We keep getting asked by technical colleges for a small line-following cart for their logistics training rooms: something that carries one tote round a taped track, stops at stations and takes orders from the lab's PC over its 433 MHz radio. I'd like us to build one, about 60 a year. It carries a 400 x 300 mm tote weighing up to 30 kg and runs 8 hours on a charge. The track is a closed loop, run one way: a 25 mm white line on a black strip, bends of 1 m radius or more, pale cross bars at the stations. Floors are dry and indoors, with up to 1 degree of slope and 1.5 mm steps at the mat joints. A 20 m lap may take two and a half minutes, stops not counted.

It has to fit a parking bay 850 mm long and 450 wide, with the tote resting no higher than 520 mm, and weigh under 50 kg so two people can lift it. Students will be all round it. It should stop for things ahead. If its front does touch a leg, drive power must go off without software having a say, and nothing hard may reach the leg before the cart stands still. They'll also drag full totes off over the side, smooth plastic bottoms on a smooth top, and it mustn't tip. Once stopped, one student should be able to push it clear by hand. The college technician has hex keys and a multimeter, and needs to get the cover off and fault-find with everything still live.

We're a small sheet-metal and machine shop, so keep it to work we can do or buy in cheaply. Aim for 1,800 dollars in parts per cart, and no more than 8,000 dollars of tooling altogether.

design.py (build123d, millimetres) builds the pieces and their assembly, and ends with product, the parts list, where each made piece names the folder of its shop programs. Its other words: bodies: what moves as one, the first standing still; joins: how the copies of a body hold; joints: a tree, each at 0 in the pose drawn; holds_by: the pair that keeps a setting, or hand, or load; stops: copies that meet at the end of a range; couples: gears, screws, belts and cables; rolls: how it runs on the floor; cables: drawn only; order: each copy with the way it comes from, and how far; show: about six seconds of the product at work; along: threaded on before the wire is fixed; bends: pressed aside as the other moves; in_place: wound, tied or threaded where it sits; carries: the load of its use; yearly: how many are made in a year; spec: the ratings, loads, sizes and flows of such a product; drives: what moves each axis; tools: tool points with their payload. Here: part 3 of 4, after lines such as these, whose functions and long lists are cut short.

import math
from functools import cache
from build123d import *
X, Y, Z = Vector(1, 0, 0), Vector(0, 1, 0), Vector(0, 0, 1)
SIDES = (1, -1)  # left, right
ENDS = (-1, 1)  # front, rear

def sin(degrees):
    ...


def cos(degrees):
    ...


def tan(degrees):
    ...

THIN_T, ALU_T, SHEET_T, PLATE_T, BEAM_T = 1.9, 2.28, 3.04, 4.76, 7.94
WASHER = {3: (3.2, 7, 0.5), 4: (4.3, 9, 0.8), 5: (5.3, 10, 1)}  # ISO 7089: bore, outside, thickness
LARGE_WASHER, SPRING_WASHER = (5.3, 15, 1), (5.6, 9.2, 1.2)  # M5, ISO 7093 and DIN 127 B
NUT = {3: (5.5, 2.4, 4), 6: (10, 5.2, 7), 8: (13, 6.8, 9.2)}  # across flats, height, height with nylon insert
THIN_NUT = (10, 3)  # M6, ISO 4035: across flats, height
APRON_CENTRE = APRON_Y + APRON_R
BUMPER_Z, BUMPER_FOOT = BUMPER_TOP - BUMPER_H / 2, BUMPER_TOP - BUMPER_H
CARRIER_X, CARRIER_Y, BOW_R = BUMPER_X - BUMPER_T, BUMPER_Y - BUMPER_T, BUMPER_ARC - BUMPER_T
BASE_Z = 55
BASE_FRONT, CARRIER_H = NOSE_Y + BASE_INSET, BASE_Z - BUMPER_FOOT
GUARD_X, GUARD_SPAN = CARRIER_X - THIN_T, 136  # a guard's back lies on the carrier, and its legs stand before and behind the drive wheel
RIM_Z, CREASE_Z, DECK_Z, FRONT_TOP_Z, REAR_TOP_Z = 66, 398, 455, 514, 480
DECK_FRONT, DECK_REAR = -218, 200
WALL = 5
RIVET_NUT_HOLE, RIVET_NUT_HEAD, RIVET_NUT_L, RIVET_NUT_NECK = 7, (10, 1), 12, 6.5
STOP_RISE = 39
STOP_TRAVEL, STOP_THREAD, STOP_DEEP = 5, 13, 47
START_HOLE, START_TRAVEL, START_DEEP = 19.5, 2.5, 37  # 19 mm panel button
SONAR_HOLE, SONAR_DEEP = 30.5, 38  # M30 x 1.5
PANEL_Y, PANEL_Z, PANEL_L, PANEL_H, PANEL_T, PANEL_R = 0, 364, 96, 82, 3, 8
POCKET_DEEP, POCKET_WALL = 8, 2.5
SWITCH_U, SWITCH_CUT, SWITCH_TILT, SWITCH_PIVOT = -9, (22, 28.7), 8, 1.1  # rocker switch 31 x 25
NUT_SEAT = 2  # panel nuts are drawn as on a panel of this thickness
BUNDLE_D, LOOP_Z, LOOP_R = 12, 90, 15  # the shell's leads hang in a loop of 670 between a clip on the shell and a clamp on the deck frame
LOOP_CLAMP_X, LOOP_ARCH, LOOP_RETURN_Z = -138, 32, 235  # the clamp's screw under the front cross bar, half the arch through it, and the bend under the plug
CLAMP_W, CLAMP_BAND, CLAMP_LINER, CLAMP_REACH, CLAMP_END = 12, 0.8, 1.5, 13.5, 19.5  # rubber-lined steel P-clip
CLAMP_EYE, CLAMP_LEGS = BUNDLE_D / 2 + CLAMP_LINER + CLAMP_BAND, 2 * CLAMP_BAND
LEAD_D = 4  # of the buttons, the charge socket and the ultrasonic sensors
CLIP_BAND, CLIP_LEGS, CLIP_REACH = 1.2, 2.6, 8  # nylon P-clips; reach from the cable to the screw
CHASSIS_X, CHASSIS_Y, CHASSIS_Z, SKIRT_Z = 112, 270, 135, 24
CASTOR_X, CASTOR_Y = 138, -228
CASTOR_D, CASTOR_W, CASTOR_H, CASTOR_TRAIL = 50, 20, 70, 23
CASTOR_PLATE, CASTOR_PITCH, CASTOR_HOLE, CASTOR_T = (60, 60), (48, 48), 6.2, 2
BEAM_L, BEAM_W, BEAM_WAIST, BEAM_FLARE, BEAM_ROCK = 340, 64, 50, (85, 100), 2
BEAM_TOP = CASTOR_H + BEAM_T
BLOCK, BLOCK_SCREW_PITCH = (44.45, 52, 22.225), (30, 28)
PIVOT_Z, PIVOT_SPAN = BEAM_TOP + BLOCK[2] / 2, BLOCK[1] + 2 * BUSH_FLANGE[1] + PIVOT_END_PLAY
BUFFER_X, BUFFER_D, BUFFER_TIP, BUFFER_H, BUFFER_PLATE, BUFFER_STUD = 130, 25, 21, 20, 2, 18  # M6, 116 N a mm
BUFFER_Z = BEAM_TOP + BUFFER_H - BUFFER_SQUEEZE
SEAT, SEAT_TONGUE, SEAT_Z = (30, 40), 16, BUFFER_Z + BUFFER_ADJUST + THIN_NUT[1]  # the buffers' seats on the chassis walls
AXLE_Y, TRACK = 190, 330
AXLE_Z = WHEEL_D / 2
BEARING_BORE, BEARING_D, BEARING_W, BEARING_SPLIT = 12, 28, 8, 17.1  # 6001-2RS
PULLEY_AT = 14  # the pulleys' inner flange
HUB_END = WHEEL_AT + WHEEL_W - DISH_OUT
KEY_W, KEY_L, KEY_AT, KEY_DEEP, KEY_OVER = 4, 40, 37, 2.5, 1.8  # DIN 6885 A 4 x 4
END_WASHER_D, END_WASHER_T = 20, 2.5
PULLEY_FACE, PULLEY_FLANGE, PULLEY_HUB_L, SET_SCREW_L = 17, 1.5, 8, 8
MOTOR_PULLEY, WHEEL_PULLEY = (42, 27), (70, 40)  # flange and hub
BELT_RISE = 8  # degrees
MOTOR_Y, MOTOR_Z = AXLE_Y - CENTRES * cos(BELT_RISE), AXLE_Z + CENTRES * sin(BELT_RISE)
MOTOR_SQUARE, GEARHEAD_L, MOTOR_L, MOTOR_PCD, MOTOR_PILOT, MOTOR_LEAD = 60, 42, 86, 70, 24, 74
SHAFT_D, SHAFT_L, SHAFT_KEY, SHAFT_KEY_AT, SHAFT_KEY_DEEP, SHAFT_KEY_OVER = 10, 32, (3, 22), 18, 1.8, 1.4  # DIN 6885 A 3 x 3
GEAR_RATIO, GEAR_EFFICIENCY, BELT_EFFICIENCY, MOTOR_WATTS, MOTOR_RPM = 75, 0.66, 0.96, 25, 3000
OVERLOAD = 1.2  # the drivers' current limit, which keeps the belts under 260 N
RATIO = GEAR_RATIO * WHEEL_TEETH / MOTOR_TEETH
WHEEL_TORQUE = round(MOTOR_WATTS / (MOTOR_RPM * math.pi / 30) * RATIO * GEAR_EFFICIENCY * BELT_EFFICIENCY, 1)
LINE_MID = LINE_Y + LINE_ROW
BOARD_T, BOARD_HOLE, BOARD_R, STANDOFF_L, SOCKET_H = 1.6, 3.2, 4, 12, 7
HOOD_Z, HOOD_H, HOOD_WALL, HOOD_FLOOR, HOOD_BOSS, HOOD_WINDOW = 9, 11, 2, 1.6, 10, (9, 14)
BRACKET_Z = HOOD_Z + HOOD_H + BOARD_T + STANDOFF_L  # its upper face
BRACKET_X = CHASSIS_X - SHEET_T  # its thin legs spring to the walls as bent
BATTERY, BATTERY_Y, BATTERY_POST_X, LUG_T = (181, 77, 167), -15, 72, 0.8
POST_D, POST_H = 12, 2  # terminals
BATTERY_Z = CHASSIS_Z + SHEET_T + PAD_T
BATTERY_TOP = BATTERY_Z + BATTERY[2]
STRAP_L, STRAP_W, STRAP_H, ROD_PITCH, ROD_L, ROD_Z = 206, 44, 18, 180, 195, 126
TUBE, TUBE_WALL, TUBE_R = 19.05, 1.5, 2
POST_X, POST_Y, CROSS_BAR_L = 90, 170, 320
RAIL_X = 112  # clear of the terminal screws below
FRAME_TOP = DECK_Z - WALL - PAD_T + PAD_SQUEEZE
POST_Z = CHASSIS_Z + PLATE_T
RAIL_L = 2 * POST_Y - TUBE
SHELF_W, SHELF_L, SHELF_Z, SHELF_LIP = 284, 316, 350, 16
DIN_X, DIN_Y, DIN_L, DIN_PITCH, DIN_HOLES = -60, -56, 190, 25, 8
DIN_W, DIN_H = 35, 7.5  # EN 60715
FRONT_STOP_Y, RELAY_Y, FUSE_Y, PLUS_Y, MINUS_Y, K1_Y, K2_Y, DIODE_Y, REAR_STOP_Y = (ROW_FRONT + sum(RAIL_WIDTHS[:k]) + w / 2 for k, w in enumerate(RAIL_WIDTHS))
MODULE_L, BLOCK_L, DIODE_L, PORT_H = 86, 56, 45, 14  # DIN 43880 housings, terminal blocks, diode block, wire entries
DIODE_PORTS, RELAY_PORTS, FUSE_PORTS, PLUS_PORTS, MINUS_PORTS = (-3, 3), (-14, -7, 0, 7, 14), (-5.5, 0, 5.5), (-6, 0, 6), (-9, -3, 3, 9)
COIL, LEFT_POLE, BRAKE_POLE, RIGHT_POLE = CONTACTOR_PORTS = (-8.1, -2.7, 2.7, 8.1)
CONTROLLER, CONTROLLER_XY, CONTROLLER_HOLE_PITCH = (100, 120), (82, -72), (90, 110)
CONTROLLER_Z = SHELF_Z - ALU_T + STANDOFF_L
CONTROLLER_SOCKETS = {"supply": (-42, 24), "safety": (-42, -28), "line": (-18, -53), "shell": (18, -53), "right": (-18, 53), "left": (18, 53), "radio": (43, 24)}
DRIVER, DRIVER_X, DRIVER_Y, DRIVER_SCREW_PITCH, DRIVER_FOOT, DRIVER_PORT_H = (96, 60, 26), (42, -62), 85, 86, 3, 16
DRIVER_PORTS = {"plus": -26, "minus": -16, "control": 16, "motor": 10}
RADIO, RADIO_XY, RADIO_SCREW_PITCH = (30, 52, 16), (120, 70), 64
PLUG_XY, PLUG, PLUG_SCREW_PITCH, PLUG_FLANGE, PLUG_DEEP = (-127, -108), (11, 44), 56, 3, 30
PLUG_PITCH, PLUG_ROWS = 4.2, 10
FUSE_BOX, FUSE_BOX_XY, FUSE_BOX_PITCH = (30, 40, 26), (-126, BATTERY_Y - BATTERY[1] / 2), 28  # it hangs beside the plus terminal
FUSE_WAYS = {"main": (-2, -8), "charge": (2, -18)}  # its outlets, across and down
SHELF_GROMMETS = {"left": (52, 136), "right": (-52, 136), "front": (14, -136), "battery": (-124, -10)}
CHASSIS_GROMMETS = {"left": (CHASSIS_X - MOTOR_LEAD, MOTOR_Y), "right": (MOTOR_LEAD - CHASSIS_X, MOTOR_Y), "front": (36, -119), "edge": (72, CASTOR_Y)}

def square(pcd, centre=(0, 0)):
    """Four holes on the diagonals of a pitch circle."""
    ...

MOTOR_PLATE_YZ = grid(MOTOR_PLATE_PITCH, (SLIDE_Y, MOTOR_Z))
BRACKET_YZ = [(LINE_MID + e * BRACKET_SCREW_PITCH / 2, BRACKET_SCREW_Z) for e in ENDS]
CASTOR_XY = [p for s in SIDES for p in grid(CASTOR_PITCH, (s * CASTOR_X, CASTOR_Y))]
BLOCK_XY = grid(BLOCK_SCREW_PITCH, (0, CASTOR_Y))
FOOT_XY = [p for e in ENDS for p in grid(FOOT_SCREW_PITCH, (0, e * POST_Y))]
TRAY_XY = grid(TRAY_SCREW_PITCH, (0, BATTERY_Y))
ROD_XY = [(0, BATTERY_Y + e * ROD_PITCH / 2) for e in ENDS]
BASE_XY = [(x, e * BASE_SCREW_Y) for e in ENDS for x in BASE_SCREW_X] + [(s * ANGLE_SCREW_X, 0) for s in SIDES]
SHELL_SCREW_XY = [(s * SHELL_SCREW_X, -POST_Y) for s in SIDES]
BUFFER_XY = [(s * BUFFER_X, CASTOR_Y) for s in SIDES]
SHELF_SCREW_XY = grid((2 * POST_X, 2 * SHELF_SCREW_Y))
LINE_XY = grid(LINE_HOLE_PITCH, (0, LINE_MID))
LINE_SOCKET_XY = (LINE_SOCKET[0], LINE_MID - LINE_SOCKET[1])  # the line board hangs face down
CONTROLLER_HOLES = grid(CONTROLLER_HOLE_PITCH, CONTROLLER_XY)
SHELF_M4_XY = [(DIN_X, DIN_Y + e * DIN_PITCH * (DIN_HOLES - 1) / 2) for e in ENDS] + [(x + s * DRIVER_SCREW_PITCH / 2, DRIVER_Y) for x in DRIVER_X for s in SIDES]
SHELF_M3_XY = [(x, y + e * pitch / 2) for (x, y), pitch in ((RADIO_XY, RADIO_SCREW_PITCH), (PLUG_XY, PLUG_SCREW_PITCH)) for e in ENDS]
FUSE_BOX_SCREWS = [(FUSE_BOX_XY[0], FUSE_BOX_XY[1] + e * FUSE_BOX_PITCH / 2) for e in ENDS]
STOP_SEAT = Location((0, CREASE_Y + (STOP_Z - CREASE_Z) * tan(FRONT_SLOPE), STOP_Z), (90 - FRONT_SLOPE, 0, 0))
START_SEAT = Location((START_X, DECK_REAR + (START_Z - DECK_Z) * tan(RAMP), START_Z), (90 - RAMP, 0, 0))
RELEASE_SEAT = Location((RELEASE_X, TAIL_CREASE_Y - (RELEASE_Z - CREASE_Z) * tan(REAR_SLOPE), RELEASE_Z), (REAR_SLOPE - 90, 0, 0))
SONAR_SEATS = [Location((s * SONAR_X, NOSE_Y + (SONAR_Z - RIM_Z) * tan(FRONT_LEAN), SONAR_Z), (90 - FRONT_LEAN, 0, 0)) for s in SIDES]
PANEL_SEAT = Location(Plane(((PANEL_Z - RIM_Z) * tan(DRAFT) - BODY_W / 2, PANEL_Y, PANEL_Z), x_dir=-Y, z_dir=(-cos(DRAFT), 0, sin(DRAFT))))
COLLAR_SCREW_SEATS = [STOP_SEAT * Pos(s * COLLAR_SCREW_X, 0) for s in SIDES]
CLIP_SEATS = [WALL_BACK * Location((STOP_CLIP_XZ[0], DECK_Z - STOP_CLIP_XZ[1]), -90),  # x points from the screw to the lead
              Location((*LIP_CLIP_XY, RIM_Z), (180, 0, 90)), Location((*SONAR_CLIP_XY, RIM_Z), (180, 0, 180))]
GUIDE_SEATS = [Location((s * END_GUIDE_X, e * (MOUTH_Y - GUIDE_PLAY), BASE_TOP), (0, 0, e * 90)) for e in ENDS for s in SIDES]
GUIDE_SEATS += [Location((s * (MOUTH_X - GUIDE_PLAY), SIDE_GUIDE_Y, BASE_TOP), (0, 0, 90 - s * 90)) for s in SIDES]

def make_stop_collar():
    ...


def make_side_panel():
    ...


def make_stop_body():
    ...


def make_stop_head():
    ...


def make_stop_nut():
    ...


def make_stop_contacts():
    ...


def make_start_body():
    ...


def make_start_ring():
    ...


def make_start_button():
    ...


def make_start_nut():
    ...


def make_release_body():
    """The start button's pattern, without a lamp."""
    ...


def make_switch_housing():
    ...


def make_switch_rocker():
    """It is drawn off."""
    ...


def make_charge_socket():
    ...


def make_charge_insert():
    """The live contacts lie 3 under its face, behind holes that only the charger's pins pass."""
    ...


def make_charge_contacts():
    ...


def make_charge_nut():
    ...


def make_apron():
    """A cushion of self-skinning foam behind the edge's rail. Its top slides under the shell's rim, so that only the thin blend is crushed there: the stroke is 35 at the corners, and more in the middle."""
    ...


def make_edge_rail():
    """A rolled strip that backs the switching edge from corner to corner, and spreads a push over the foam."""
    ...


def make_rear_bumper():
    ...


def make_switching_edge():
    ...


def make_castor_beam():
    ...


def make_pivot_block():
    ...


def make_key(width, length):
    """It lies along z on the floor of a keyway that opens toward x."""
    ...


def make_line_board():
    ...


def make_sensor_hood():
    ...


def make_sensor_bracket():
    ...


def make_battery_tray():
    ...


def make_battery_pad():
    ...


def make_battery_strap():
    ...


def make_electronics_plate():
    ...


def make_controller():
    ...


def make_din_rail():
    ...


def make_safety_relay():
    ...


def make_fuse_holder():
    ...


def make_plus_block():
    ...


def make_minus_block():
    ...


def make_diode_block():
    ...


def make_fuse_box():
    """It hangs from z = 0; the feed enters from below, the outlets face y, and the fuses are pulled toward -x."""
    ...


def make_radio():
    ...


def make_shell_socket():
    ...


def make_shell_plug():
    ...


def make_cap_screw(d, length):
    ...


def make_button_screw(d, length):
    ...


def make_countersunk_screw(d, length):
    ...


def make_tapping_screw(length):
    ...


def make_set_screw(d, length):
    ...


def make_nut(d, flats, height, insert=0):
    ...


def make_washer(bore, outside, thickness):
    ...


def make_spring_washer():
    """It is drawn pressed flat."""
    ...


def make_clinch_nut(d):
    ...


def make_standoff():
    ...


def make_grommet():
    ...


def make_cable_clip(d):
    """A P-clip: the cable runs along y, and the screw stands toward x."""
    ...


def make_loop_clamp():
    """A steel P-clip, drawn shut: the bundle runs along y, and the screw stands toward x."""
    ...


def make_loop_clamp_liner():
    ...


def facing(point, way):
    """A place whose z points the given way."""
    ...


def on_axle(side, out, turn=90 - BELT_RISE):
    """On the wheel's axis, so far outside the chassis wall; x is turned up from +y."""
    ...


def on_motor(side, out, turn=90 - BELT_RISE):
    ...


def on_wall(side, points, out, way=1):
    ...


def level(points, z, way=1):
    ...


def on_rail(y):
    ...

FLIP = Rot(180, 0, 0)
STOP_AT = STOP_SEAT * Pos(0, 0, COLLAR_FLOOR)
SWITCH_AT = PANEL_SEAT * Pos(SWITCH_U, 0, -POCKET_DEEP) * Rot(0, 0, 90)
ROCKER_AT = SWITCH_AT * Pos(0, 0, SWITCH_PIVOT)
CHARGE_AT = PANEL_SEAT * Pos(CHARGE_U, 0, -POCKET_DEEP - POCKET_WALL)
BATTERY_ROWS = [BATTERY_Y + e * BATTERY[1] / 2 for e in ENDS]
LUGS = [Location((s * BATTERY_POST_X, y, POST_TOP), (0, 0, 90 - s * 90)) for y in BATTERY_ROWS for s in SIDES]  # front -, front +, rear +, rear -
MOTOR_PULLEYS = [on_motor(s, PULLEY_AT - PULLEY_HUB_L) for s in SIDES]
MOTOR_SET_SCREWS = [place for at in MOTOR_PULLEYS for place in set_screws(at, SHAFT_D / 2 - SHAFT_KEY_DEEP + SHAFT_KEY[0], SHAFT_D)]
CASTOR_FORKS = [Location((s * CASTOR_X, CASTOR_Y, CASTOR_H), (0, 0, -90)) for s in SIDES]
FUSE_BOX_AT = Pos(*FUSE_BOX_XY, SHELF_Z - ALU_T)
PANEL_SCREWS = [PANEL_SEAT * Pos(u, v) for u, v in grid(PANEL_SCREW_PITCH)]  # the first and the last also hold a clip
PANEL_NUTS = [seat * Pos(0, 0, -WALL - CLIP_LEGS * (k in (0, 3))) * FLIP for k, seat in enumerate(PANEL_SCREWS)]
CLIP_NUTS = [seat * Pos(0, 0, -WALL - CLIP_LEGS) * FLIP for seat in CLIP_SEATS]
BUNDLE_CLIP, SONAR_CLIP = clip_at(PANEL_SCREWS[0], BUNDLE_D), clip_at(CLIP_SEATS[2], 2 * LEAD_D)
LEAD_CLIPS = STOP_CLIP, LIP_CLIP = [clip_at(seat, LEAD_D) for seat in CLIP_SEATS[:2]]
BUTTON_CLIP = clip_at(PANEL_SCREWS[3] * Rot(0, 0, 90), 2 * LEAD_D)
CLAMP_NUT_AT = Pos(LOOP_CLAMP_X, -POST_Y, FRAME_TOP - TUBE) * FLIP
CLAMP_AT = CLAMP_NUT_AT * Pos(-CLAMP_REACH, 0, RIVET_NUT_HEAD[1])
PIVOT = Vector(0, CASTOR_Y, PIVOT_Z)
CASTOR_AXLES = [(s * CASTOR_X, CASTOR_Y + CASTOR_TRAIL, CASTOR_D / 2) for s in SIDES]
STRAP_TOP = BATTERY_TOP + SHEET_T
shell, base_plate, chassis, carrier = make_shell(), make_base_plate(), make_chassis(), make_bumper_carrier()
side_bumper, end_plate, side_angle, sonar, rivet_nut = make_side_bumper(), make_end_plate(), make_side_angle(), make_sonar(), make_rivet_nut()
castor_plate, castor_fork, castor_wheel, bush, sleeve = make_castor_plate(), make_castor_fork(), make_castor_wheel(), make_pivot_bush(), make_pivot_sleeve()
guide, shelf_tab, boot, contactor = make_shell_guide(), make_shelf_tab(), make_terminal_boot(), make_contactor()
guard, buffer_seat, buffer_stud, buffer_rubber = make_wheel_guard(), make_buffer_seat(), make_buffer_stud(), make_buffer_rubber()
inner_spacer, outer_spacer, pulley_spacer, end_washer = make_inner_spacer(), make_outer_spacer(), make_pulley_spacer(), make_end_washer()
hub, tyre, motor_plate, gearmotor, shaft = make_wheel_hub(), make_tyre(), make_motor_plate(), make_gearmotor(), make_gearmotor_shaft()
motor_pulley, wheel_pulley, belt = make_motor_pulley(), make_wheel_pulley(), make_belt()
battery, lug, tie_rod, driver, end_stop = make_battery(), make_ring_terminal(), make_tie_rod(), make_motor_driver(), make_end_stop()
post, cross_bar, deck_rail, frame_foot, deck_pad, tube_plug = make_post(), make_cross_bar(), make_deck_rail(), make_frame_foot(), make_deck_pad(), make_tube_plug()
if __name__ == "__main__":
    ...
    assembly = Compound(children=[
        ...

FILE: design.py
        *[on_axle(s, HUB_END) * end_washer for s in SIDES],  # End washer
        *[on_axle(s, HUB_END + END_WASHER_T) * make_button_screw(5, 12) for s in SIDES],  # Axle screw

        *[on_motor(s, 0, 0) * motor_plate for s in SIDES],  # Motor plate
        *[on_motor(s, 0, 90) * gearmotor for s in SIDES],  # Gearmotor
        *[on_motor(s, 0) * shaft for s in SIDES],  # Gearmotor shaft
        *[place * make_button_screw(5, 12) for s in SIDES for place in on_wall(s, square(MOTOR_PCD, (MOTOR_Y, MOTOR_Z)), PLATE_T)],  # Motor screw
        *[on_motor(s, SHAFT_KEY_AT) * Pos(SHAFT_D / 2 - SHAFT_KEY_DEEP, 0, 0) * make_key(*SHAFT_KEY) for s in SIDES],  # Motor key
        *[place * motor_pulley for place in MOTOR_PULLEYS],  # Motor pulley
        *[place * make_set_screw(5, SET_SCREW_L) for place in MOTOR_SET_SCREWS],  # Motor set screw
        *[place * make_washer(*WASHER[5]) for s in SIDES for place in on_wall(s, MOTOR_PLATE_YZ, PLATE_T)],  # Motor plate washer
        *[place * make_button_screw(5, 12) for s in SIDES for place in on_wall(s, MOTOR_PLATE_YZ, PLATE_T + WASHER[5][2])],  # Motor plate screw
        *[on_motor(s, PULLEY_AT + PULLEY_FLANGE + PULLEY_FACE / 2, -BELT_RISE) * belt for s in SIDES],  # Belt

        Pos(0, CASTOR_Y, CASTOR_H) * make_castor_beam(),  # Castor beam-1
        Pos(PIVOT) * make_pivot_block(),  # Pivot block-1
        *[facing(PIVOT + Y * e * BLOCK[1] / 2, Y * e) * bush for e in ENDS],  # Pivot bush
        *[place * make_cap_screw(6, 30) for place in level(BLOCK_XY, BEAM_TOP + BLOCK[2])],  # Block screw
        *[facing(PIVOT, Y * e) * sleeve for e in ENDS],  # Pivot sleeve
        facing(PIVOT - Y * (PIVOT_SPAN / 2 + SHEET_T), -Y) * make_cap_screw(8, 75),  # Pivot bolt-1
        facing(PIVOT + Y * (PIVOT_SPAN / 2 + SHEET_T), Y) * make_nut(8, *NUT[8]),  # Pivot nut-1
        *[Pos(s * CASTOR_X, CASTOR_Y, CASTOR_H) * castor_plate for s in SIDES],  # Castor plate
        *[place * castor_fork for place in CASTOR_FORKS],  # Castor fork
        *[place * castor_wheel for place in CASTOR_FORKS],  # Castor wheel
        *[place * make_button_screw(6, 10) for place in level(CASTOR_XY, CASTOR_H - CASTOR_T, -1)],  # Castor screw
        *[place * buffer_stud for place in level(BUFFER_XY, BUFFER_Z)],  # Buffer stud
        *[place * buffer_rubber for place in level(BUFFER_XY, BUFFER_Z)],  # Buffer rubber
        *[place * make_nut(6, *THIN_NUT) for place in level(BUFFER_XY, SEAT_Z, -1) + level(BUFFER_XY, SEAT_Z + PLATE_T)],  # Buffer nut

        Location() * make_sensor_bracket(),  # Sensor bracket-1
        *[place * make_clinch_nut(4) for s in SIDES for place in on_wall(s, BRACKET_YZ, BRACKET_X - THIN_T - CHASSIS_X, -1)],  # Bracket nut
        *[place * make_standoff() for place in level(LINE_XY, BRACKET_Z, -1)],  # Line standoff
        Pos(0, LINE_MID, BRACKET_Z - STANDOFF_L) * FLIP * make_line_board(),  # Line board-1
        Pos(0, LINE_MID, HOOD_Z) * make_sensor_hood(),  # Sensor hood-1
        *[place * make_countersunk_screw(3, 20) for place in level(LINE_XY, HOOD_Z, -1)],  # Hood screw
        *[place * make_washer(*WASHER[4]) for s in SIDES for place in on_wall(s, BRACKET_YZ, 0)],  # Bracket washer
        *[place * make_button_screw(4, 10) for s in SIDES for place in on_wall(s, BRACKET_YZ, WASHER[4][2])],  # Bracket screw

        Pos(0, 0, BASE_Z) * base_plate,  # Base plate-1
        *[seat * guide for seat in GUIDE_SEATS],  # Shell guide
        *[Location((0, 0, BASE_Z - CARRIER_H / 2), (0, 90 - s * 90, 0)) * carrier for s in SIDES],  # Bumper carrier
        *[Location((s * GUARD_X, AXLE_Y, BASE_Z - CARRIER_H / 2), (0, 0, s * 90)) * guard for s in SIDES],  # Wheel guard
        Location() * make_apron(),  # Apron-1
        Pos(0, APRON_CENTRE, BUMPER_Z) * make_edge_rail(),  # Edge rail-1
        *[Location((s * CARRIER_X, 0, BUMPER_Z), (0, 90 - s * 90, 0)) * side_bumper for s in SIDES],  # Side bumper
        Location((0, CARRIER_Y, BUMPER_Z), (0, 0, 90)) * make_rear_bumper(),  # Rear bumper-1
        Pos(0, APRON_CENTRE, BUMPER_Z) * make_switching_edge(),  # Switching edge-1
        *[place * make_washer(*LARGE_WASHER) for place in level(BASE_XY, BASE_Z, -1)],  # Base washer
        *[place * make_button_screw(5, 10) for place in level(BASE_XY, BASE_Z - LARGE_WASHER[2], -1)],  # Base screw

        Pos(0, BATTERY_Y, CHASSIS_Z) * make_battery_tray(),  # Battery tray-1
        *[place * make_button_screw(5, 10) for place in level(TRAY_XY, CHASSIS_Z + SHEET_T)],  # Tray screw
        Pos(0, BATTERY_Y, CHASSIS_Z + SHEET_T) * make_battery_pad(),  # Battery pad-1
        *[Pos(0, y, BATTERY_Z) * battery for y in BATTERY_ROWS],  # Battery
        *[place * lug for place in LUGS],  # Ring terminal
        *[place * Pos(0, 0, LUG_T) * make_spring_washer() for place in LUGS],  # Terminal washer
        *[place * Pos(0, 0, LUG_T + SPRING_WASHER[2]) * make_button_screw(5, 10) for place in LUGS],  # Terminal screw
        *[place * Pos(0, 0, -POST_H) * boot for place in LUGS],  # Terminal boot
        *[place * tie_rod for place in level(ROD_XY, ROD_Z + ROD_L)],  # Tie rod
        *[place * make_nut(6, *NUT[6][:2]) for place in level(ROD_XY, CHASSIS_Z)],  # Rod nut
        Pos(0, BATTERY_Y, BATTERY_TOP) * make_battery_strap(),  # Battery strap-1
        *[place * make_nut(6, *NUT[6]) for place in level(ROD_XY, STRAP_TOP)],  # Strap nut

        *[Pos(0, e * POST_Y, CHASSIS_Z) * frame_foot for e in ENDS],  # Frame foot
        *[Location((s * POST_X, e * POST_Y, POST_Z), (0, 0, 90 + s * 90)) * post for e in ENDS for s in SIDES],  # Post
        *[Location((-CROSS_BAR_L / 2, e * POST_Y, FRAME_TOP - TUBE / 2), (0, 90, 0)) * cross_bar for e in ENDS],  # Cross bar
        *[Location(Plane((s * RAIL_X, -RAIL_L / 2, FRAME_TOP - TUBE / 2), x_dir=-Z, z_dir=Y)) * deck_rail for s in SIDES],  # Deck rail
        *[Location((s * POST_X, e * RAIL_L / 2, SHELF_Z - ALU_T), (0, 0, 90 - e * 90)) * shelf_tab for e in ENDS for s in SIDES],  # Shelf tab
        *[place * rivet_nut for place in (*level(SHELL_SCREW_XY, FRAME_TOP), CLAMP_NUT_AT)],  # Rivet nut
        *[Location((s * CROSS_BAR_L / 2, e * POST_Y, FRAME_TOP - TUBE / 2), (0, s * 90, 0)) * tube_plug for s in SIDES for e in ENDS],  # Tube plug
        *[Pos(0, e * POST_Y, FRAME_TOP) * deck_pad for e in ENDS],  # Deck pad
        *[Location((s * RAIL_X, 0, FRAME_TOP), (0, 0, 90)) * deck_pad for s in SIDES],  # Deck pad
        *[place * make_cap_screw(6, 12) for place in level(FOOT_XY, POST_Z)],  # Frame screw

        Pos(0, 0, SHELF_Z) * make_electronics_plate(),  # Electronics plate-1
        *[place * make_clinch_nut(4) for place in level(SHELF_M4_XY, SHELF_Z - ALU_T, -1)],  # Device nut
        *[place * make_clinch_nut(3) for place in level(SHELF_M3_XY, SHELF_Z - ALU_T, -1)],  # Small nut
        *[place * make_standoff() for place in level(CONTROLLER_HOLES, SHELF_Z - ALU_T)],  # Controller standoff
        *[place * make_grommet() for place in level(SHELF_GROMMETS.values(), SHELF_Z)],  # Shelf grommet
        Pos(DIN_X, DIN_Y, SHELF_Z) * make_din_rail(),  # DIN rail-1
        *[place * make_button_screw(4, 8) for place in level(SHELF_M4_XY[:2], SHELF_Z + 1)],  # Device screw
        on_rail(RELAY_Y) * make_safety_relay(),  # Safety relay-1
        on_rail(FUSE_Y) * make_fuse_holder(),  # Fuse holder-1
        on_rail(PLUS_Y) * make_plus_block(),  # Plus terminal block-1
        on_rail(MINUS_Y) * make_minus_block(),  # Minus terminal block-1
        *[on_rail(y) * contactor for y in (K1_Y, K2_Y)],  # Contactor
        on_rail(DIODE_Y) * make_diode_block(),  # Diode block-1
        *[on_rail(y) * end_stop for y in (FRONT_STOP_Y, REAR_STOP_Y)],  # End stop
        *[Pos(x, DRIVER_Y, SHELF_Z) * driver for x in DRIVER_X],  # Motor driver
        *[place * make_button_screw(4, 8) for place in level(SHELF_M4_XY[2:], SHELF_Z + DRIVER_FOOT)],  # Device screw
        Pos(*RADIO_XY, SHELF_Z) * make_radio(),  # Radio-1
        Pos(*PLUG_XY, SHELF_Z) * make_shell_socket(),  # Shell socket-1
        Pos(*PLUG_XY, SHELF_Z) * make_shell_plug(),  # Shell plug-1
        *[place * make_button_screw(3, 8) for place in level(SHELF_M3_XY, SHELF_Z + PLUG_FLANGE)],  # Small screw
        Pos(*CONTROLLER_XY, CONTROLLER_Z) * make_controller(),  # Controller-1
        *[place * make_button_screw(3, 8) for place in level(CONTROLLER_HOLES, CONTROLLER_Z + BOARD_T)],  # Small screw
        FUSE_BOX_AT * make_fuse_box(),  # Battery fuse box-1
        *[place * make_button_screw(3, 8) for place in level(FUSE_BOX_SCREWS, SHELF_Z)],  # Small screw
        *[place * make_button_screw(5, 8) for place in level(SHELF_SCREW_XY, SHELF_Z)],  # Shelf screw
        CLAMP_AT * make_loop_clamp(),  # Loop clamp-1
        CLAMP_AT * make_loop_clamp_liner(),  # Loop clamp liner-1
        CLAMP_AT * Pos(CLAMP_REACH, 0, CLAMP_LEGS) * make_button_screw(5, 16),  # Loop clamp screw-1

        Location() * shell,  # Shell-1
        STOP_SEAT * make_stop_collar(),  # Stop collar-1
        STOP_AT * make_stop_body(),  # Stop button body-1
        STOP_AT * make_stop_head(),  # Stop button head-1
        STOP_AT * make_stop_nut(),  # Stop button nut-1
        STOP_AT * make_stop_contacts(),  # Stop button contacts-1
        *[seat * Pos(0, 0, -WALL) * FLIP * make_washer(*WASHER[4]) for seat in COLLAR_SCREW_SEATS],  # Collar washer
        *[seat * Pos(0, 0, -WALL - WASHER[4][2]) * FLIP * make_tapping_screw(16) for seat in COLLAR_SCREW_SEATS],  # Collar screw
        START_SEAT * make_start_body(),  # Start button body-1
        START_SEAT * make_start_ring(),  # Start button ring-1
        START_SEAT * make_start_button(),  # Start button-1
        START_SEAT * Pos(0, 0, NUT_SEAT - WALL) * make_start_nut(),  # Start button nut-1
        RELEASE_SEAT * make_release_body(),  # Release button body-1
        RELEASE_SEAT * make_start_button(),  # Release button-1
        RELEASE_SEAT * Pos(0, 0, NUT_SEAT - WALL) * make_start_nut(),  # Release button nut-1
        *[seat * sonar for seat in SONAR_SEATS],  # Ultrasonic sensor
        *[seat * Pos(0, 0, -WALL) * FLIP * Rot(0, 0, 30) * make_nut(30, 36, 5) for seat in SONAR_SEATS],  # Sensor nut
        PANEL_SEAT * make_side_panel(),  # Side panel-1
        SWITCH_AT * make_switch_housing(),  # Main switch-1
        SWITCH_AT * make_switch_rocker(),  # Main switch rocker-1
        CHARGE_AT * make_charge_socket(),  # Charge socket-1
        CHARGE_AT * make_charge_insert(),  # Charge socket insert-1
        CHARGE_AT * make_charge_contacts(),  # Charge socket contacts-1
        CHARGE_AT * Pos(0, 0, POCKET_WALL - NUT_SEAT) * make_charge_nut(),  # Charge socket nut-1
        *[seat * Pos(0, 0, PANEL_T) * make_countersunk_screw(3, 16) for seat in PANEL_SCREWS],  # Panel screw
        *[seat * make_countersunk_screw(3, 16) for seat in CLIP_SEATS],  # Clip screw
        BUNDLE_CLIP * make_cable_clip(BUNDLE_D),  # Bundle clip-1
        SONAR_CLIP * make_cable_clip(2 * LEAD_D),  # Sensor lead clip-1
        BUTTON_CLIP * make_cable_clip(2 * LEAD_D),  # Button lead clip-1
        *[place * make_cable_clip(LEAD_D) for place in LEAD_CLIPS],  # Cable clip
        *[place * make_washer(*WASHER[3]) for place in PANEL_NUTS],  # Panel washer
        *[place * make_washer(*WASHER[3]) for place in CLIP_NUTS],  # Clip washer
        *[place * Pos(0, 0, WASHER[3][2]) * make_nut(3, *NUT[3]) for place in PANEL_NUTS],  # Panel nut
        *[place * Pos(0, 0, WASHER[3][2]) * make_nut(3, *NUT[3]) for place in CLIP_NUTS],  # Clip nut
        *[place * make_countersunk_screw(5, 25) for place in level(SHELL_SCREW_XY, DECK_Z)],  # Shell screw
    ])


# ---------------------------------------------------------------- Product


def copies(name, first, last=None):
    """Copies 1 to first, or first to last."""
    return [f"{name}-{k}" for k in (range(1, first + 1) if last is None else range(first, last + 1))]


def share(name, count, k):
    """The k-th lot of count copies: a side's, or an end's."""
    return copies(name, (k - 1) * count + 1, k * count)


def put(names, way, travel=30):
    return {"put": [names] if isinstance(names, str) else names, "from": list(way), "travel": travel}


def lead(names, *moves):
    return {"put": [names] if isinstance(names, str) else names, "path": [list(move) for move in moves]}


def first(*names):
    return {"put": list(names)}


def group(name, *steps):
    return {"group": name, "steps": list(steps)}


def axis_of(place):
    return Plane(place).z_dir


def from_inside(names, seat, aside=X):
    """In through the shell's mouth, and onto the screw at that seat."""
    return lead(names, axis_of(seat) * -16, aside * 30, Z * -FRONT_TOP_Z)


def made(folder, material, finish, **more):
    return {"folder": folder, "material": material, "finish": finish, **more}


def unit(name, material, finish, grams, *threads, **more):
    return {"bought": name, "material": material, "finish": finish, "grams": grams, **({"threads": list(threads)} if threads else {}), **more}


def thread(male, d, pitch, start, end):
    return {"male": male, "d": d, "pitch": pitch, "from": list(start), "to": list(end)}


def wire(d, colour, *corners, bend=0):
    """A cable along straight runs, with bends of a little over three diameters at least."""
    points = [Vector(p) for p in corners]
    ways = [(b - a).normalized() for a, b in zip(points, points[1:])]
    through = [(points[0], ways[0])]
    for corner, before, after in zip(points[1:], ways, ways[1:]):
        cut = max(3.3 * d, bend) * tan(before.get_angle(after) / 2)
        through += [(corner - before * cut, before), (corner + after * cut, after)]
    through.append((points[-1], ways[-1]))
    return {"d": d, "finish": f"{colour} plastic", "through": [["frame", list(point), list(way)] for point, way in through]}


def point(place, x=0, y=0, z=0):
    return (place * Pos(x, y, z)).position


def port(device_y, side, y=0):
    """A wire entry of a device on the rail: side 1 faces the controller, -1 the shell socket."""
    length = {DIODE_Y: DIODE_L, PLUS_Y: BLOCK_L, MINUS_Y: BLOCK_L}.get(device_y, MODULE_L)
    return point(on_rail(device_y), side * (length / 2 - 3), y, PORT_H)


def socket(name):
    x, y = CONTROLLER_SOCKETS[name]
    return Vector(CONTROLLER_XY[0] + x, CONTROLLER_XY[1] + y, CONTROLLER_Z + BOARD_T + SOCKET_H)


def driver_port(k, name):
    return Vector(DRIVER_X[k] + DRIVER_PORTS[name], DRIVER_Y + (DRIVER[1] / 2 - 3) * (1 if name == "motor" else -1), SHELF_Z + DRIVER_PORT_H)


def pin(column, row, top=True):
    return Vector(PLUG_XY[0] + column * PLUG_PITCH / 2, PLUG_XY[1] + (row - (PLUG_ROWS - 1) / 2) * PLUG_PITCH, SHELF_Z + (PLUG_FLANGE if top else -PLUG_DEEP))


def to(start, x=None, y=None, z=None):
    """The point with some of its coordinates changed."""
    return Vector(*[old if new is None else new for old, new in zip(start, (x, y, z))])


def jumper(d, colour, start, end, x, high):
    """An arch between two wire entries on one side of the rail."""
    return wire(d, colour, start, to(start, x=x), to(start, x=x, z=high), to(end, x=x, z=high), to(end, x=x), end)


def held(clip, d=LEAD_D):
    """The middle of a clip's eye."""
    return point(clip, z=d / 2 + CLIP_BAND)


def beside(corners, aside):
    """The corners of a lead that keeps its place in a bundle through every bend; aside is that place on the first run."""
    ways = [(b - a).normalized() for a, b in zip(corners, corners[1:])]
    shifted = [corners[0] + aside]
    for corner, before, after in zip(corners[1:], ways, ways[1:]):
        mitre = (before + after).normalized()
        shifted.append(corner + aside - before * aside.dot(mitre) / before.dot(mitre))
        aside -= mitre * 2 * aside.dot(mitre)
    return [*shifted, corners[-1] + aside]


def service_loop(d, colour, turn, end, *way):
    """From a fitting of the shell through the bundle clip, down into the loop, through the loop clamp and from below into the shell plug; turn is its place in the bundle, None the middle."""
    clip, clamp, plug = held(BUNDLE_CLIP, BUNDLE_D), point(CLAMP_AT, z=CLAMP_EYE), Vector(*PLUG_XY, LOOP_RETURN_Z)
    behind, before = clamp + Y * LOOP_ARCH, clamp - Y * LOOP_ARCH
    aside = Vector() if turn is None else Vector(cos(turn), sin(turn)) * (BUNDLE_D - d) / 2
    bundle = beside([to(clip, z=way[-1].Z), to(clip, z=LOOP_Z), to(behind, z=LOOP_Z), behind, before, to(plug, y=before.Y), plug, to(plug, z=end.Z - 60)], aside)
    if way[-1].X > bundle[0].X + LOOP_R:
        way = (*way, to(way[-1], y=bundle[0].Y))
    return wire(d, colour, *way, *bundle, to(end, z=end.Z - 20), end, bend=LOOP_R)


def fused_lead(d, name, riser_y, high, end):
    """From the battery fuse box up through the plate, and down into the shell socket."""
    start = point(FUSE_BOX_AT, FUSE_WAYS[name][0], FUSE_BOX[1] / 2 - 3, FUSE_WAYS[name][1])
    return wire(d, "red", start, to(start, y=riser_y), to(start, y=riser_y, z=high), to(end, z=high), end)


def pulley_threads(hub, keyway, bore):
    return thread(False, 5, 0.8, (keyway, 0, PULLEY_HUB_L / 2), (hub / 2, 0, PULLEY_HUB_L / 2)), thread(False, 5, 0.8, (0, bore / 2, PULLEY_HUB_L / 2), (0, hub / 2, PULLEY_HUB_L / 2))


def motor_lead(d, name, aside, *way):
    """From the electronics plate down through two grommets to a gearmotor."""
    low, high = Vector(CHASSIS_GROMMETS[name]) + X * aside, Vector(SHELF_GROMMETS[name]) + X * aside
    return wire(d, "black", *way, to(high, z=way[-1].Z), to(high, z=290), to(low, z=190), to(low, z=MOTOR_Z + MOTOR_SQUARE / 2))


YELLOW, GREY = "#e6d23c", "dark grey paint"
CASTOR = "swivel castor, top plate 60 x 60, 50 x 20 rubber, 40 kg"
BUFFER = "rubber foot with stud 25 x 20, M6 x 18, 26 kg"
CLAMP = "P-clip 12 mm, band 12 wide, rubber-lined steel, M5"
GEARMOTOR = "brushless gear motor 24 V 25 W 3000 rpm with Hall encoder and spring-applied brake 0.1 N m 5 W with varistor, 60 mm gearhead 75:1, 6 N m"
STOP = "emergency stop button 22 mm, 40 mm head, twist release, 2 NC"
START = "panel push button 19 mm, momentary, flush, 2 NO, 5 A, with ring lamp 24 V 0.3 W"
RELEASE = "panel push button 19 mm, momentary, flush, 1 NO and 1 NC, 5 A"
SWITCH = "rectangular rocker switch 31 x 25, cut-out 28.5 x 22, 2-pole, 16 A"
CHARGE = "GX aviation connector, 16 mm panel socket, reverse type with 3 recessed female contacts, 125 V, 7 A"
CONNECTOR = "wire-to-wire connector, 20 poles, 4.2 mm pitch, keyed and latched, panel socket with plug, 9 A, contacts to 1.5 mm2"
PAYLOAD = 30  # kg
LEFT_RIGHT = list(zip((1, 2), SIDES, ("left", "right")))
FRONT_REAR = list(zip((1, 2), ENDS))
POWER, THIN = 3, 2  # single wires of 1.5 and 0.75 mm2
PORT_Z = SHELF_Z + DIN_H + PORT_H
LUG_ENDS = [point(place, 15, 0, 2) for place in LUGS]
FRONT_LOW, FRONT_HIGH = Vector(CHASSIS_GROMMETS["front"]), Vector(SHELF_GROMMETS["front"])
RISER = Vector(SHELF_GROMMETS["battery"])
RISER_MINUS, FUSE_FEED = RISER + Vector(3, -2), point(FUSE_BOX_AT, z=3 - FUSE_BOX[2])
EDGE_RISER, EDGE_PORT = Vector(CHASSIS_GROMMETS["edge"]), port(RELAY_Y, 1)
K2_LEFT, K2_BRAKE, K2_RIGHT = (port(K2_Y, 1, pole) for pole in (LEFT_POLE, BRAKE_POLE, RIGHT_POLE))
ANODES, CATHODES = [port(DIODE_Y, 1, y) for y in DIODE_PORTS], port(DIODE_Y, -1, DIODE_PORTS[0])
RELAY_FEED = port(FUSE_Y, 1, FUSE_PORTS[0])
LINE_PLUG = Vector(*LINE_SOCKET_XY, BRACKET_Z - STANDOFF_L + SOCKET_H)
SONAR_ENDS = [point(seat, z=-SONAR_DEEP) for seat in SONAR_SEATS]
SONAR_WAYS = [held(SONAR_CLIP, 2 * LEAD_D) - X * s * LEAD_D / 2 for s in SIDES]
START_WAY, RELEASE_WAY = (held(BUTTON_CLIP, 2 * LEAD_D) + Z * e * LEAD_D / 2 for e in ENDS)
SWITCH_TABS = [point(SWITCH_AT, x, 5.5, -24) for x in (0, 10)]
CHARGE_CUPS = point(CHARGE_AT, z=-12)
PANEL_OUT = axis_of(PANEL_SEAT)
PRESS = [{"move": {"start button": at}, "seconds": 0.2} for at in (START_TRAVEL, 0)]

product = {
    "name": "Line-following AGV cart",
    "yearly": 60,
    "pieces": {
        "Shell": made("shell", "HDPE", f"{YELLOW} plastic"),
        "Stop collar": made("stop_collar", "acetal (POM)", "#e0621a plastic"),
        "Side panel": made("side_panel", "PA12", "black plastic"),
        "Apron": made("apron", "foam", f"{YELLOW} plastic"),
        "Edge rail": made("edge_rail", "aluminium 5052-H32", "aluminium"),
        "Base plate": made("base_plate", "mild steel S235", f"{YELLOW} paint"),
        "Shell guide": made("shell_guide", "mild steel S235", f"{YELLOW} paint"),
        "Bumper carrier": made("bumper_carrier", "mild steel S235", f"{YELLOW} paint"),
        "Wheel guard": made("wheel_guard", "mild steel S235", f"{YELLOW} paint"),
        "Side bumper": made("side_bumper", "rubber EPDM", "black rubber"),
        "Rear bumper": made("rear_bumper", "rubber EPDM", "black rubber"),
        "Chassis": made("chassis", "mild steel S235", GREY),
        "Pivot bracket": made("pivot_bracket", "mild steel S235", GREY),
        "Buffer seat": made("buffer_seat", "mild steel S235", GREY),
        "Castor beam": made("castor_beam", "mild steel S235", "zinc steel"),
        "Pivot block": made("pivot_block", "aluminium 6061-T6", "aluminium"),
        "Pivot sleeve": made("pivot_sleeve", "free-cutting steel 11SMnPb30", "blackened steel"),
        "End plate": made("end_plate", "aluminium 5052-H32", "aluminium"),
        "Side angle": made("side_angle", "aluminium 5052-H32", "aluminium"),
        "Ballast": made("ballast", "mild steel S235", GREY),
        "Bearing housing": made("bearing_housing", "aluminium 6061-T6", "aluminium"),
        "Axle": made("axle", "alloy steel 42CrMo4", "blackened steel"),
        "Inner spacer": made("inner_spacer", "free-cutting steel 11SMnPb30", "blackened steel"),
        "Outer spacer": made("outer_spacer", "aluminium 6061-T6", "aluminium"),
        "Pulley spacer": made("pulley_spacer", "free-cutting steel 11SMnPb30", "blackened steel"),
        "End washer": made("end_washer", "free-cutting steel 11SMnPb30", "blackened steel"),
        "Wheel hub": made("wheel_hub", "aluminium 6061-T6", "aluminium"),
        "Tyre": made("tyre", "rubber NR", "black rubber"),
        "Motor plate": made("motor_plate", "mild steel S235", "zinc steel"),
        "Sensor bracket": made("sensor_bracket", "mild steel S235", "zinc steel"),
        "Sensor hood": made("sensor_hood", "PETG", "black plastic"),
        "Line board": made("line_board", "FR4", "green"),
        "Battery tray": made("battery_tray", "aluminium 5052-H32", "aluminium"),
        "Battery pad": made("battery_pad", "rubber EPDM", "black rubber"),
        "Battery strap": made("battery_strap", "mild steel S235", "zinc steel"),
        "Frame foot": made("frame_foot", "mild steel S235", GREY),
        "Post": made("post", "mild steel S235", GREY),
        "Cross bar": made("cross_bar", "mild steel S235", GREY),
        "Deck rail": made("deck_rail", "mild steel S235", GREY),
        "Shelf tab": made("shelf_tab", "mild steel S235", GREY),
        "Deck pad": made("deck_pad", "rubber EPDM", "black rubber"),
        "Electronics plate": made("electronics_plate", "aluminium 5052-H32", "aluminium"),
        "Controller": made("controller", "FR4", "green"),

        "Gearmotor": unit(GEARMOTOR, "aluminium", "#3a3d42 paint", 1300, *[thread(False, 5, 0.8, (x, y, 0), (x, y, -10)) for x, y in square(MOTOR_PCD)]),
        "Gearmotor shaft": unit(GEARMOTOR, "steel C45", "bright steel", 31),
        "Motor pulley": unit("timing pulley HTD 5M, 24 teeth, 15 mm belt, bore 10, keyway", "aluminium 6061", "aluminium", 62, *pulley_threads(MOTOR_PULLEY[1], SHAFT_D / 2 + SHAFT_KEY_OVER, SHAFT_D)),
        "Wheel pulley": unit("timing pulley HTD 5M, 40 teeth, 15 mm belt, bore 12, keyway", "aluminium 6061", "aluminium", 180, *pulley_threads(WHEEL_PULLEY[1], BEARING_BORE / 2 + KEY_OVER, BEARING_BORE)),
        "Belt": unit("timing belt round-tooth 5 mm, 15 wide, endless, 360 long, 72 teeth", "rubber", "black rubber", 18, flexible=True),
        "Bearing outer ring": {"bought": "BEARING 6001"},
        "Bearing inner ring": {"bought": "BEARING 6001"},
        "Circlip": unit("bore circlip DIN 472 28 x 1.2, groove 29.4 x 1.3", "spring steel", "blackened spring steel", 1.8, flexible=True),
        "Axle key": unit("parallel key DIN6885 A 4 x 4 x 40, steel C45", "steel C45", "bright steel", 5),
        "Motor key": unit("parallel key DIN6885 A 3 x 3 x 22, steel C45", "steel C45", "bright steel", 1.5),
        "Castor plate": unit(CASTOR, "zinc steel", "zinc steel", 86),
        "Castor fork": unit(CASTOR, "zinc steel", "zinc steel", 93),
        "Castor wheel": unit(CASTOR, "rubber", "grey", 33),
        "Buffer stud": unit(BUFFER, "zinc steel", "zinc steel", 9.9, thread(True, 6, 1, (0, 0, 0), (0, 0, BUFFER_STUD))),
        "Buffer rubber": unit(BUFFER, "rubber", "black rubber", 9),
        "Pivot bush": unit("flanged plain bush 12 x 14 x 12, flange 20, plastic", "filled pa6 with solid lubricant", "black plastic", 0.94),
        "Switching edge": unit("safety switching edge 12 x 36, EPDM, 8k2, 30 N and 3 mm to switch, self-adhesive, with 2-core lead", "rubber EPDM", "black rubber", 150),
        "Battery": unit("sealed lead-acid battery 12 V 20 Ah, 181 x 77 x 167, M5 terminals", "ABS", "#2b2d30 plastic", 5900,
                        *[thread(False, 5, 0.8, (s * BATTERY_POST_X, 0, BATTERY[2] + POST_H), (s * BATTERY_POST_X, 0, BATTERY[2] - 8)) for s in SIDES]),
        "Ring terminal": unit("crimp ring terminal M5, blue, 1.5-2.5 mm2", "copper, tinned", "tin", 0.9),
        "Terminal boot": unit("insulating push-on boot for an M5 battery terminal", "rubber", "black rubber", 1.3, flexible=True),
        "DIN rail": unit("top-hat rail EN 60715 35 x 7.5, perforated, 190 long", "zinc steel", "zinc steel", 62),
        "Safety relay": unit("safety relay 24 V DC 2 W, two channels and 8k2 edge input, monitored manual reset with feedback loop, two 6 A safety contacts and a signal contact", "PA6", "#e8b818 plastic", 190),
        "Battery fuse box": unit("blade fuse box, two ways with one feed, with fuses of 7.5 A and 5 A, 32 V DC", "PA6", "black plastic", 30,
                                 *[thread(False, 3, 0.5, (0, e * FUSE_BOX_PITCH / 2, 0), (0, e * FUSE_BOX_PITCH / 2, -7)) for e in ENDS]),
        "Fuse holder": unit("rail fuse holder with triple terminals and 10 x 38 fuse, 2 A, 32 V DC", "PA6", "light grey plastic", 65),
        "Contactor": unit("force-guided contactor relay IEC 61810-3, 3 NO and 1 NC mirror contact, 6 A at 24 V DC, coil 24 V DC 0.8 W with varistor", "PA6", "white plastic", 130),
        "Plus terminal block": unit("rail distribution terminal block, 6 x 2.5 mm2, 24 A, red", "PA6", "red plastic", 35),
        "Minus terminal block": unit("rail distribution terminal block, 8 x 2.5 mm2, 24 A, blue", "PA6", "blue plastic", 45),
        "Diode block": unit("pair of rail component terminals, each with two diodes 1N4007 in series, 1 A, cathodes bridged", "PA6", "grey plastic", 25),
        "End stop": unit("clip-on end bracket for 35 mm rail", "PA6", "grey plastic", 8),
        "Motor driver": unit("brushless motor driver 24 V, 3 A, current limit set to 1.8 A, soft start, Hall input, speed output, braking", "aluminium", "black", 200),
        "Radio": unit("serial radio modem 433 MHz, 5 V 0.3 W, with stub aerial", "ABS", "#2a4f8f plastic", 45),
        "Shell socket": unit(CONNECTOR, "PA6", "white plastic", 17),
        "Shell plug": unit(CONNECTOR, "PA6", "white plastic", 12),
        "Stop button body": unit(STOP, "PA6", "#a82812 plastic", 14, thread(True, 22, 1.5, (0, 0, -STOP_THREAD), (0, 0, -0.5))),
        "Stop button head": unit(STOP, "PA6", "#c42a14 plastic", 14),
        "Stop button nut": unit(STOP, "PA6", "grey plastic", 4, thread(False, 22, 1.5, (0, 0, -NUT_SEAT - 6), (0, 0, -NUT_SEAT))),
        "Stop button contacts": unit(STOP, "PA6", "grey plastic", 28),
        "Start button body": unit(START, "stainless steel 304", "stainless steel", 22, thread(True, 19, 1, (0, 0, 0), (0, 0, -16))),
        "Start button ring": unit(START, "PC", "light grey plastic", 0.2),
        "Start button": unit(START, "stainless steel 304", "stainless steel", 4),
        "Start button nut": unit(START, "nickel brass", "nickel", 4, thread(False, 19, 1, (0, 0, -NUT_SEAT), (0, 0, -NUT_SEAT - 3))),
        "Release button body": unit(RELEASE, "stainless steel 304", "stainless steel", 22, thread(True, 19, 1, (0, 0, 0), (0, 0, -16))),
        "Release button": unit(RELEASE, "stainless steel 304", "stainless steel", 4),
        "Release button nut": unit(RELEASE, "nickel brass", "nickel", 4, thread(False, 19, 1, (0, 0, -NUT_SEAT), (0, 0, -NUT_SEAT - 3))),
        "Ultrasonic sensor": unit("ultrasonic sensor M30 x 1.5, flanged, 24 V 0.6 W, 100 to 1000 mm, NPN", "PBT-GF30", "black plastic", 55, thread(True, 30, 1.5, (0, 0, 0), (0, 0, 6 - SONAR_DEEP))),
        "Sensor nut": unit("plastic lock nut M30 x 1.5, 36 across flats", "PA6", "black plastic", 3, thread(False, 30, 1.5, (0, 0, 0), (0, 0, 5))),
        "Main switch": unit(SWITCH, "pa66", "black plastic", 11),
        "Main switch rocker": unit(SWITCH, "pa66", "#6a6e78 plastic", 4),
        "Charge socket": unit(CHARGE, "zinc alloy, nickel plated", "nickel", 9.6, thread(True, 16, 1, (0, 0, 0), (0, 0, 11.5))),
        "Charge socket insert": unit(CHARGE, "phenolic", "black plastic", 2.6),
        "Charge socket contacts": unit(CHARGE, "brass, silver plated", "brass", 2),
        "Charge socket nut": unit(CHARGE, "brass, nickel plated", "nickel", 1.4, thread(False, 16, 1, (0, 0, NUT_SEAT), (0, 0, NUT_SEAT + 2))),
        "Rivet nut": unit("blind rivet nut M5, flat head, sheet 0.5-3, steel", "zinc steel", "zinc steel", 1.96, thread(False, 5, 0.8, (0, 0, -RIVET_NUT_NECK), (0, 0, -RIVET_NUT_L))),
        "Chassis grommet": unit("nylon snap-in grommet for a 20 mm hole, bore 17, 3 mm panel", "pa66", "black plastic", 1.2, flexible=True),
        "Shelf grommet": unit("rubber grommet for a 20 mm hole, 20 x 15, 2 mm panel", "rubber", "black rubber", 2, flexible=True),
        "Cable clip": unit("nylon P-clip 4 mm, 10 wide, M4, black", "pa6", "black plastic", 0.5, flexible=True),
        "Tube plug": unit("ribbed end plug for square tube 19 x 19 x 1-2", "polyethylene", "black plastic", 1.7),
        **dict.fromkeys(("Sensor lead clip", "Button lead clip"), unit("nylon P-clip 8 mm, 10 wide, M4, black", "pa6", "black plastic", 0.75, flexible=True)),
        "Bundle clip": unit("nylon P-clip 12 mm, 10 wide, M4, black", "pa6", "black plastic", 0.95, flexible=True),
        "Loop clamp": unit(CLAMP, "zinc steel", "zinc steel", 5.9),
        "Loop clamp liner": unit(CLAMP, "rubber", "black rubber", 1.3, flexible=True),
        "Terminal washer": unit("spring lock washer M5, DIN 127 B, 5.1 x 9.2 x 1.2", "zinc steel", "zinc steel", 0.4),
        "Base washer": unit("large or penny washer ISO7093 M5, 15 x 1, zinc steel", "mild steel", "zinc steel", 1.2),
        "Panel screw": {"bought": "ISO10642 M3x16", "finish": "blackened steel"},
        **{name: {"bought": size} for size, names in {
            "CLINCH M6": ["Frame nut"],
            "CLINCH M5": ["Motor plate nut", "Tab nut", "Angle nut", "Tray nut", "Base nut"],
            "CLINCH M4": ["Bracket nut", "Device nut"],
            "CLINCH M3": ["Small nut"],
            "STANDOFF M3x12": ["Line standoff", "Controller standoff"],
            "ISO7380 M6x12": ["Housing screw"],
            "ISO7380 M6x10": ["Castor screw"],
            "ISO7380 M5x16": ["Loop clamp screw"],
            "ISO7380 M5x12": ["Axle screw", "Motor screw", "Motor plate screw"],
            "ISO7380 M5x10": ["End plate screw", "Angle screw", "Base screw", "Tray screw", "Terminal screw"],
            "ISO7380 M5x8": ["Shelf screw"],
            "ISO7380 M4x10": ["Bracket screw"],
            "ISO7380 M4x8": ["Device screw"],
            "ISO7380 M3x8": ["Small screw"],
            "ISO4762 M8x75": ["Pivot bolt"],
            "ISO4762 M6x30": ["Block screw"],
            "ISO4762 M6x12": ["Frame screw", "Ballast screw"],
            "ISO10642 M5x25": ["Shell screw"],
            "ISO10642 M3x20": ["Hood screw"],
            "ISO10642 M3x16": ["Clip screw"],
            "TAPPING 3.5x16": ["Collar screw"],
            f"ISO4026 M5x{SET_SCREW_L}": ["Wheel set screw", "Motor set screw"],
            f"ROD M6x{ROD_L}": ["Tie rod"],
            "ISO4032 M6": ["Rod nut"],
            "ISO4035 M6": ["Buffer nut"],
            "ISO7040 M8": ["Pivot nut"],
            "ISO7040 M6": ["Strap nut"],
            "ISO10511 M3": ["Panel nut", "Clip nut"],
            "ISO7089 M5": ["Motor plate washer"],
            "ISO7089 M4": ["Bracket washer", "Collar washer"],
            "ISO7089 M3": ["Panel washer", "Clip washer"],
        }.items() for name in names},
    },
    "bodies": {
        "frame": ["Chassis-1"],
        **{f"{side} wheel": [f"{name}-{k}" for name in ("Axle", "Inner spacer", "Pulley spacer", "Axle key", "Wheel pulley", "Wheel hub", "Tyre", "End washer", "Axle screw")]
           + share("Bearing inner ring", 2, k) + share("Wheel set screw", 2, k) for k, _, side in LEFT_RIGHT},
        **{f"{side} gearhead": [f"{name}-{k}" for name in ("Gearmotor shaft", "Motor key", "Motor pulley")] + share("Motor set screw", 2, k) for k, _, side in LEFT_RIGHT},
        "castor beam": ["Castor beam-1", "Pivot block-1"] + copies("Pivot bush", 2) + copies("Block screw", 4) + copies("Castor plate", 2) + copies("Castor screw", 8),
        **{f"{side} castor": [f"Castor fork-{k}"] for k, _, side in LEFT_RIGHT},
        **{f"{side} castor wheel": [f"Castor wheel-{k}"] for k, _, side in LEFT_RIGHT},
        "stop button": ["Stop button head-1"],
        "start button": ["Start button-1"],
        "release button": ["Release button-1"],
        "main switch": ["Main switch rocker-1"],
    },
    "joins": [
        # MIG: fillets on pivot bracket, buffer seats and deck frame, stitches inside the bumper carrier, plugs under the guides; the guards are welded along their whole back and legs
        *[[name, "Chassis-1", "weld"] for name in ["Pivot bracket-1"] + copies("Buffer seat", 2)],
        *[[name, "Base plate-1", "weld"] for name in copies("Bumper carrier", 2) + copies("Wheel guard", 2) + copies("Shell guide", 6)],
        *[[f"Wheel guard-{k}", f"Bumper carrier-{k}", "weld"] for k in (1, 2)],
        *[[name, f"{bar}-{k}", "weld"] for k in (1, 2) for name in share("Post", 2, k) for bar in ("Frame foot", "Cross bar")],
        *[[rail, bar, "weld"] for rail in copies("Deck rail", 2) for bar in copies("Cross bar", 2)],
        *[[f"Shelf tab-{n}", f"Post-{n}", "weld"] for n in range(1, 5)],
        # Rubber and foam on primed faces, with contact adhesive; the switching edge has its own tape
        *[[name, f"Bumper carrier-{k}", "glue"] for k in (1, 2) for name in (f"Side bumper-{k}", "Rear bumper-1", "Apron-1")],
        ["Apron-1", "Base plate-1", "glue"], ["Edge rail-1", "Apron-1", "glue"], ["Switching edge-1", "Edge rail-1", "glue"], ["Battery pad-1", "Battery tray-1", "glue"],
        *[[pad, bar, "glue"] for pad, bar in zip(copies("Deck pad", 4), copies("Cross bar", 2) + copies("Deck rail", 2))],

        # Self-clinching nuts and standoffs: the sheet flows into their undercut
        *[[name, "Chassis-1", "press"] for name in copies("Motor plate nut", 8) + copies("Tab nut", 8) + copies("Angle nut", 4) + copies("Frame nut", 10) + copies("Tray nut", 4)],
        *[[name, f"End plate-{k}", "press"] for k in (1, 2) for name in share("Base nut", 3, k)],
        *[[f"Base nut-{6 + k}", f"Side angle-{k}", "press"] for k in (1, 2)],
        *[[name, "Sensor bracket-1", "press"] for name in copies("Bracket nut", 4) + copies("Line standoff", 4)],
        *[[name, "Electronics plate-1", "press"] for name in copies("Device nut", 6) + copies("Small nut", 4) + copies("Controller standoff", 4)],
        *[[name, f"Axle-{k}", "press"] for k in (1, 2) for name in share("Bearing inner ring", 2, k)],  # k6 journals, drawn at their nominal size
        *[[name, "Pivot block-1", "press"] for name in copies("Pivot bush", 2)],  # in a 14 H7 bore, drawn at their nominal size
        *[[name, f"Battery-{k}", "press"] for k in (1, 2) for name in share("Terminal boot", 2, k)],
        *[[f"Tube plug-{n}", f"Cross bar-{2 - n % 2}", "press"] for n in range(1, 5)],
        # Medium-strength thread locker on the screws that turn or shake
        *[[name, f"{holder}-{k}", "glue"] for k in (1, 2) for screw, count, holder in (
            ("Axle screw", 1, "Axle"), ("Wheel set screw", 2, "Wheel pulley"), ("Motor set screw", 2, "Motor pulley"), ("Motor screw", 4, "Gearmotor"), ("Housing screw", 4, "Bearing housing"),
        ) for name in share(screw, count, k)],
        *[[name, "Castor beam-1", "glue"] for name in copies("Castor screw", 8) + copies("Block screw", 4)],
        *[[name, "Ballast-1", "glue"] for name in copies("Ballast screw", 4)],
        *[[screw, nut, "glue"] for screws, nuts, count in (("Motor plate", "Motor plate", 8), ("End plate", "Tab", 8), ("Angle", "Angle", 4), ("Base", "Base", 8), ("Frame", "Frame", 8))
          for screw, nut in zip(copies(f"{screws} screw", count), copies(f"{nuts} nut", count))],
        *[[f"Tyre-{k}", f"Wheel hub-{k}", "overmould"] for k in (1, 2)],  # vulcanised on the blasted and primed rim
        *[[name, "Cross bar-1", "crimp"] for name in copies("Rivet nut", 3)],  # knurled, and upset behind the wall with a setting tool
        *[[name, "DIN rail-1", "snap"] for name in ["Safety relay-1", "Fuse holder-1", "Plus terminal block-1", "Minus terminal block-1", "Diode block-1"] + copies("Contactor", 2) + copies("End stop", 2)],
        ["Main switch-1", "Side panel-1", "snap"], ["Charge socket insert-1", "Charge socket-1", "crimp"], ["Start button ring-1", "Start button body-1", "press"],
        *[[name, "Chassis-1", "snap"] for name in copies("Chassis grommet", 4)],
        *[[name, "Electronics plate-1", "snap"] for name in copies("Shelf grommet", 4)],  # squeezed through the hole
    ],
    "joints": [
        {"name": "castor beam", "type": "hinge", "on": "frame", "moves": "castor beam", "at": list(PIVOT), "axis": [0, 1, 0], "range": [-BEAM_ROCK, BEAM_ROCK], "holds_by": "load"},
        *[joint for k, s, side in LEFT_RIGHT for joint in (
            {"name": f"{side} wheel", "type": "hinge", "on": "frame", "moves": f"{side} wheel", "at": [s * TRACK / 2, AXLE_Y, AXLE_Z], "axis": [1, 0, 0]},
            {"name": f"{side} gearhead", "type": "hinge", "on": "frame", "moves": f"{side} gearhead", "at": [s * CHASSIS_X, MOTOR_Y, MOTOR_Z], "axis": [1, 0, 0]},
            {"name": f"{side} castor", "type": "hinge", "on": "castor beam", "moves": f"{side} castor", "at": [s * CASTOR_X, CASTOR_Y, CASTOR_H], "axis": [0, 0, 1]},
            {"name": f"{side} castor wheel", "type": "hinge", "on": f"{side} castor", "moves": f"{side} castor wheel", "at": list(CASTOR_AXLES[k - 1]), "axis": [1, 0, 0]},
        )],
        # The stop button latches when pressed, and springs out when its head is turned; the turn is left out
        {"name": "stop button", "type": "slide", "on": "frame", "moves": "stop button", "at": list(point(STOP_AT, z=STOP_RISE)), "axis": list(-axis_of(STOP_AT)), "range": [0, STOP_TRAVEL],
         "holds_by": ["Stop button head-1", "Stop button body-1"]},
        # The start and release buttons keep no setting: their own springs hold them out
        *[{"name": name.lower(), "type": "slide", "on": "frame", "moves": name.lower(), "at": list(point(seat)), "axis": list(-axis_of(seat)), "range": [0, START_TRAVEL],
           "holds_by": [f"{name}-1", f"{name} body-1"]} for name, seat in (("Start button", START_SEAT), ("Release button", RELEASE_SEAT))],
        {"name": "main switch", "type": "hinge", "on": "frame", "moves": "main switch", "at": list(point(ROCKER_AT)), "axis": list(Plane(ROCKER_AT).y_dir), "range": [0, 2 * SWITCH_TILT],
         "holds_by": ["Main switch rocker-1", "Main switch-1"]},
    ],
    "stops": [{"joint": "castor beam", "at": s * BEAM_ROCK, "between": ["Castor beam-1", "Chassis-1"]} for s in SIDES],
    "bends": [[name, "Castor beam-1"] for name in copies("Buffer rubber", 2)],
    "couples": [{"follows": f"{side} gearhead", "drive": f"{side} wheel", "between": [f"Motor pulley-{k}", f"Wheel pulley-{k}"], "belt": f"Belt-{k}"} for k, _, side in LEFT_RIGHT],
    # Each gearmotor turns its gearhead's shaft, and the belt the wheel; the rating is given at the wheel
    # The motors' brakes close by their springs whenever the power is off, and hold more than the tyres can pass. While the release button is held they are open,
    # and the cart is moved by hand: its spur gearheads turn backwards, at about 60 N.
    "drives": [{"joint": f"{side} wheel", "by": [f"Gearmotor-{k}", f"Gearmotor shaft-{k}"], "rated": WHEEL_TORQUE, "peak": round(OVERLOAD * WHEEL_TORQUE, 1), "speed": 6 * MOTOR_RPM / RATIO, "brake": True} for k, _, side in LEFT_RIGHT],
    "rolls": {"along": [0, -1, 0], "wheels": [pair for k, _, side in LEFT_RIGHT for pair in ([f"{side} wheel", f"Tyre-{k}"], [f"{side} castor wheel", f"Castor wheel-{k}"])]},
    "tools": [{"on": "Shell-1", "at": [0, (DECK_FRONT + DECK_REAR) / 2, DECK_Z], "payload_kg": PAYLOAD}],
    "carries": [{"on": ["Shell-1"], "newtons": 10 * PAYLOAD}],
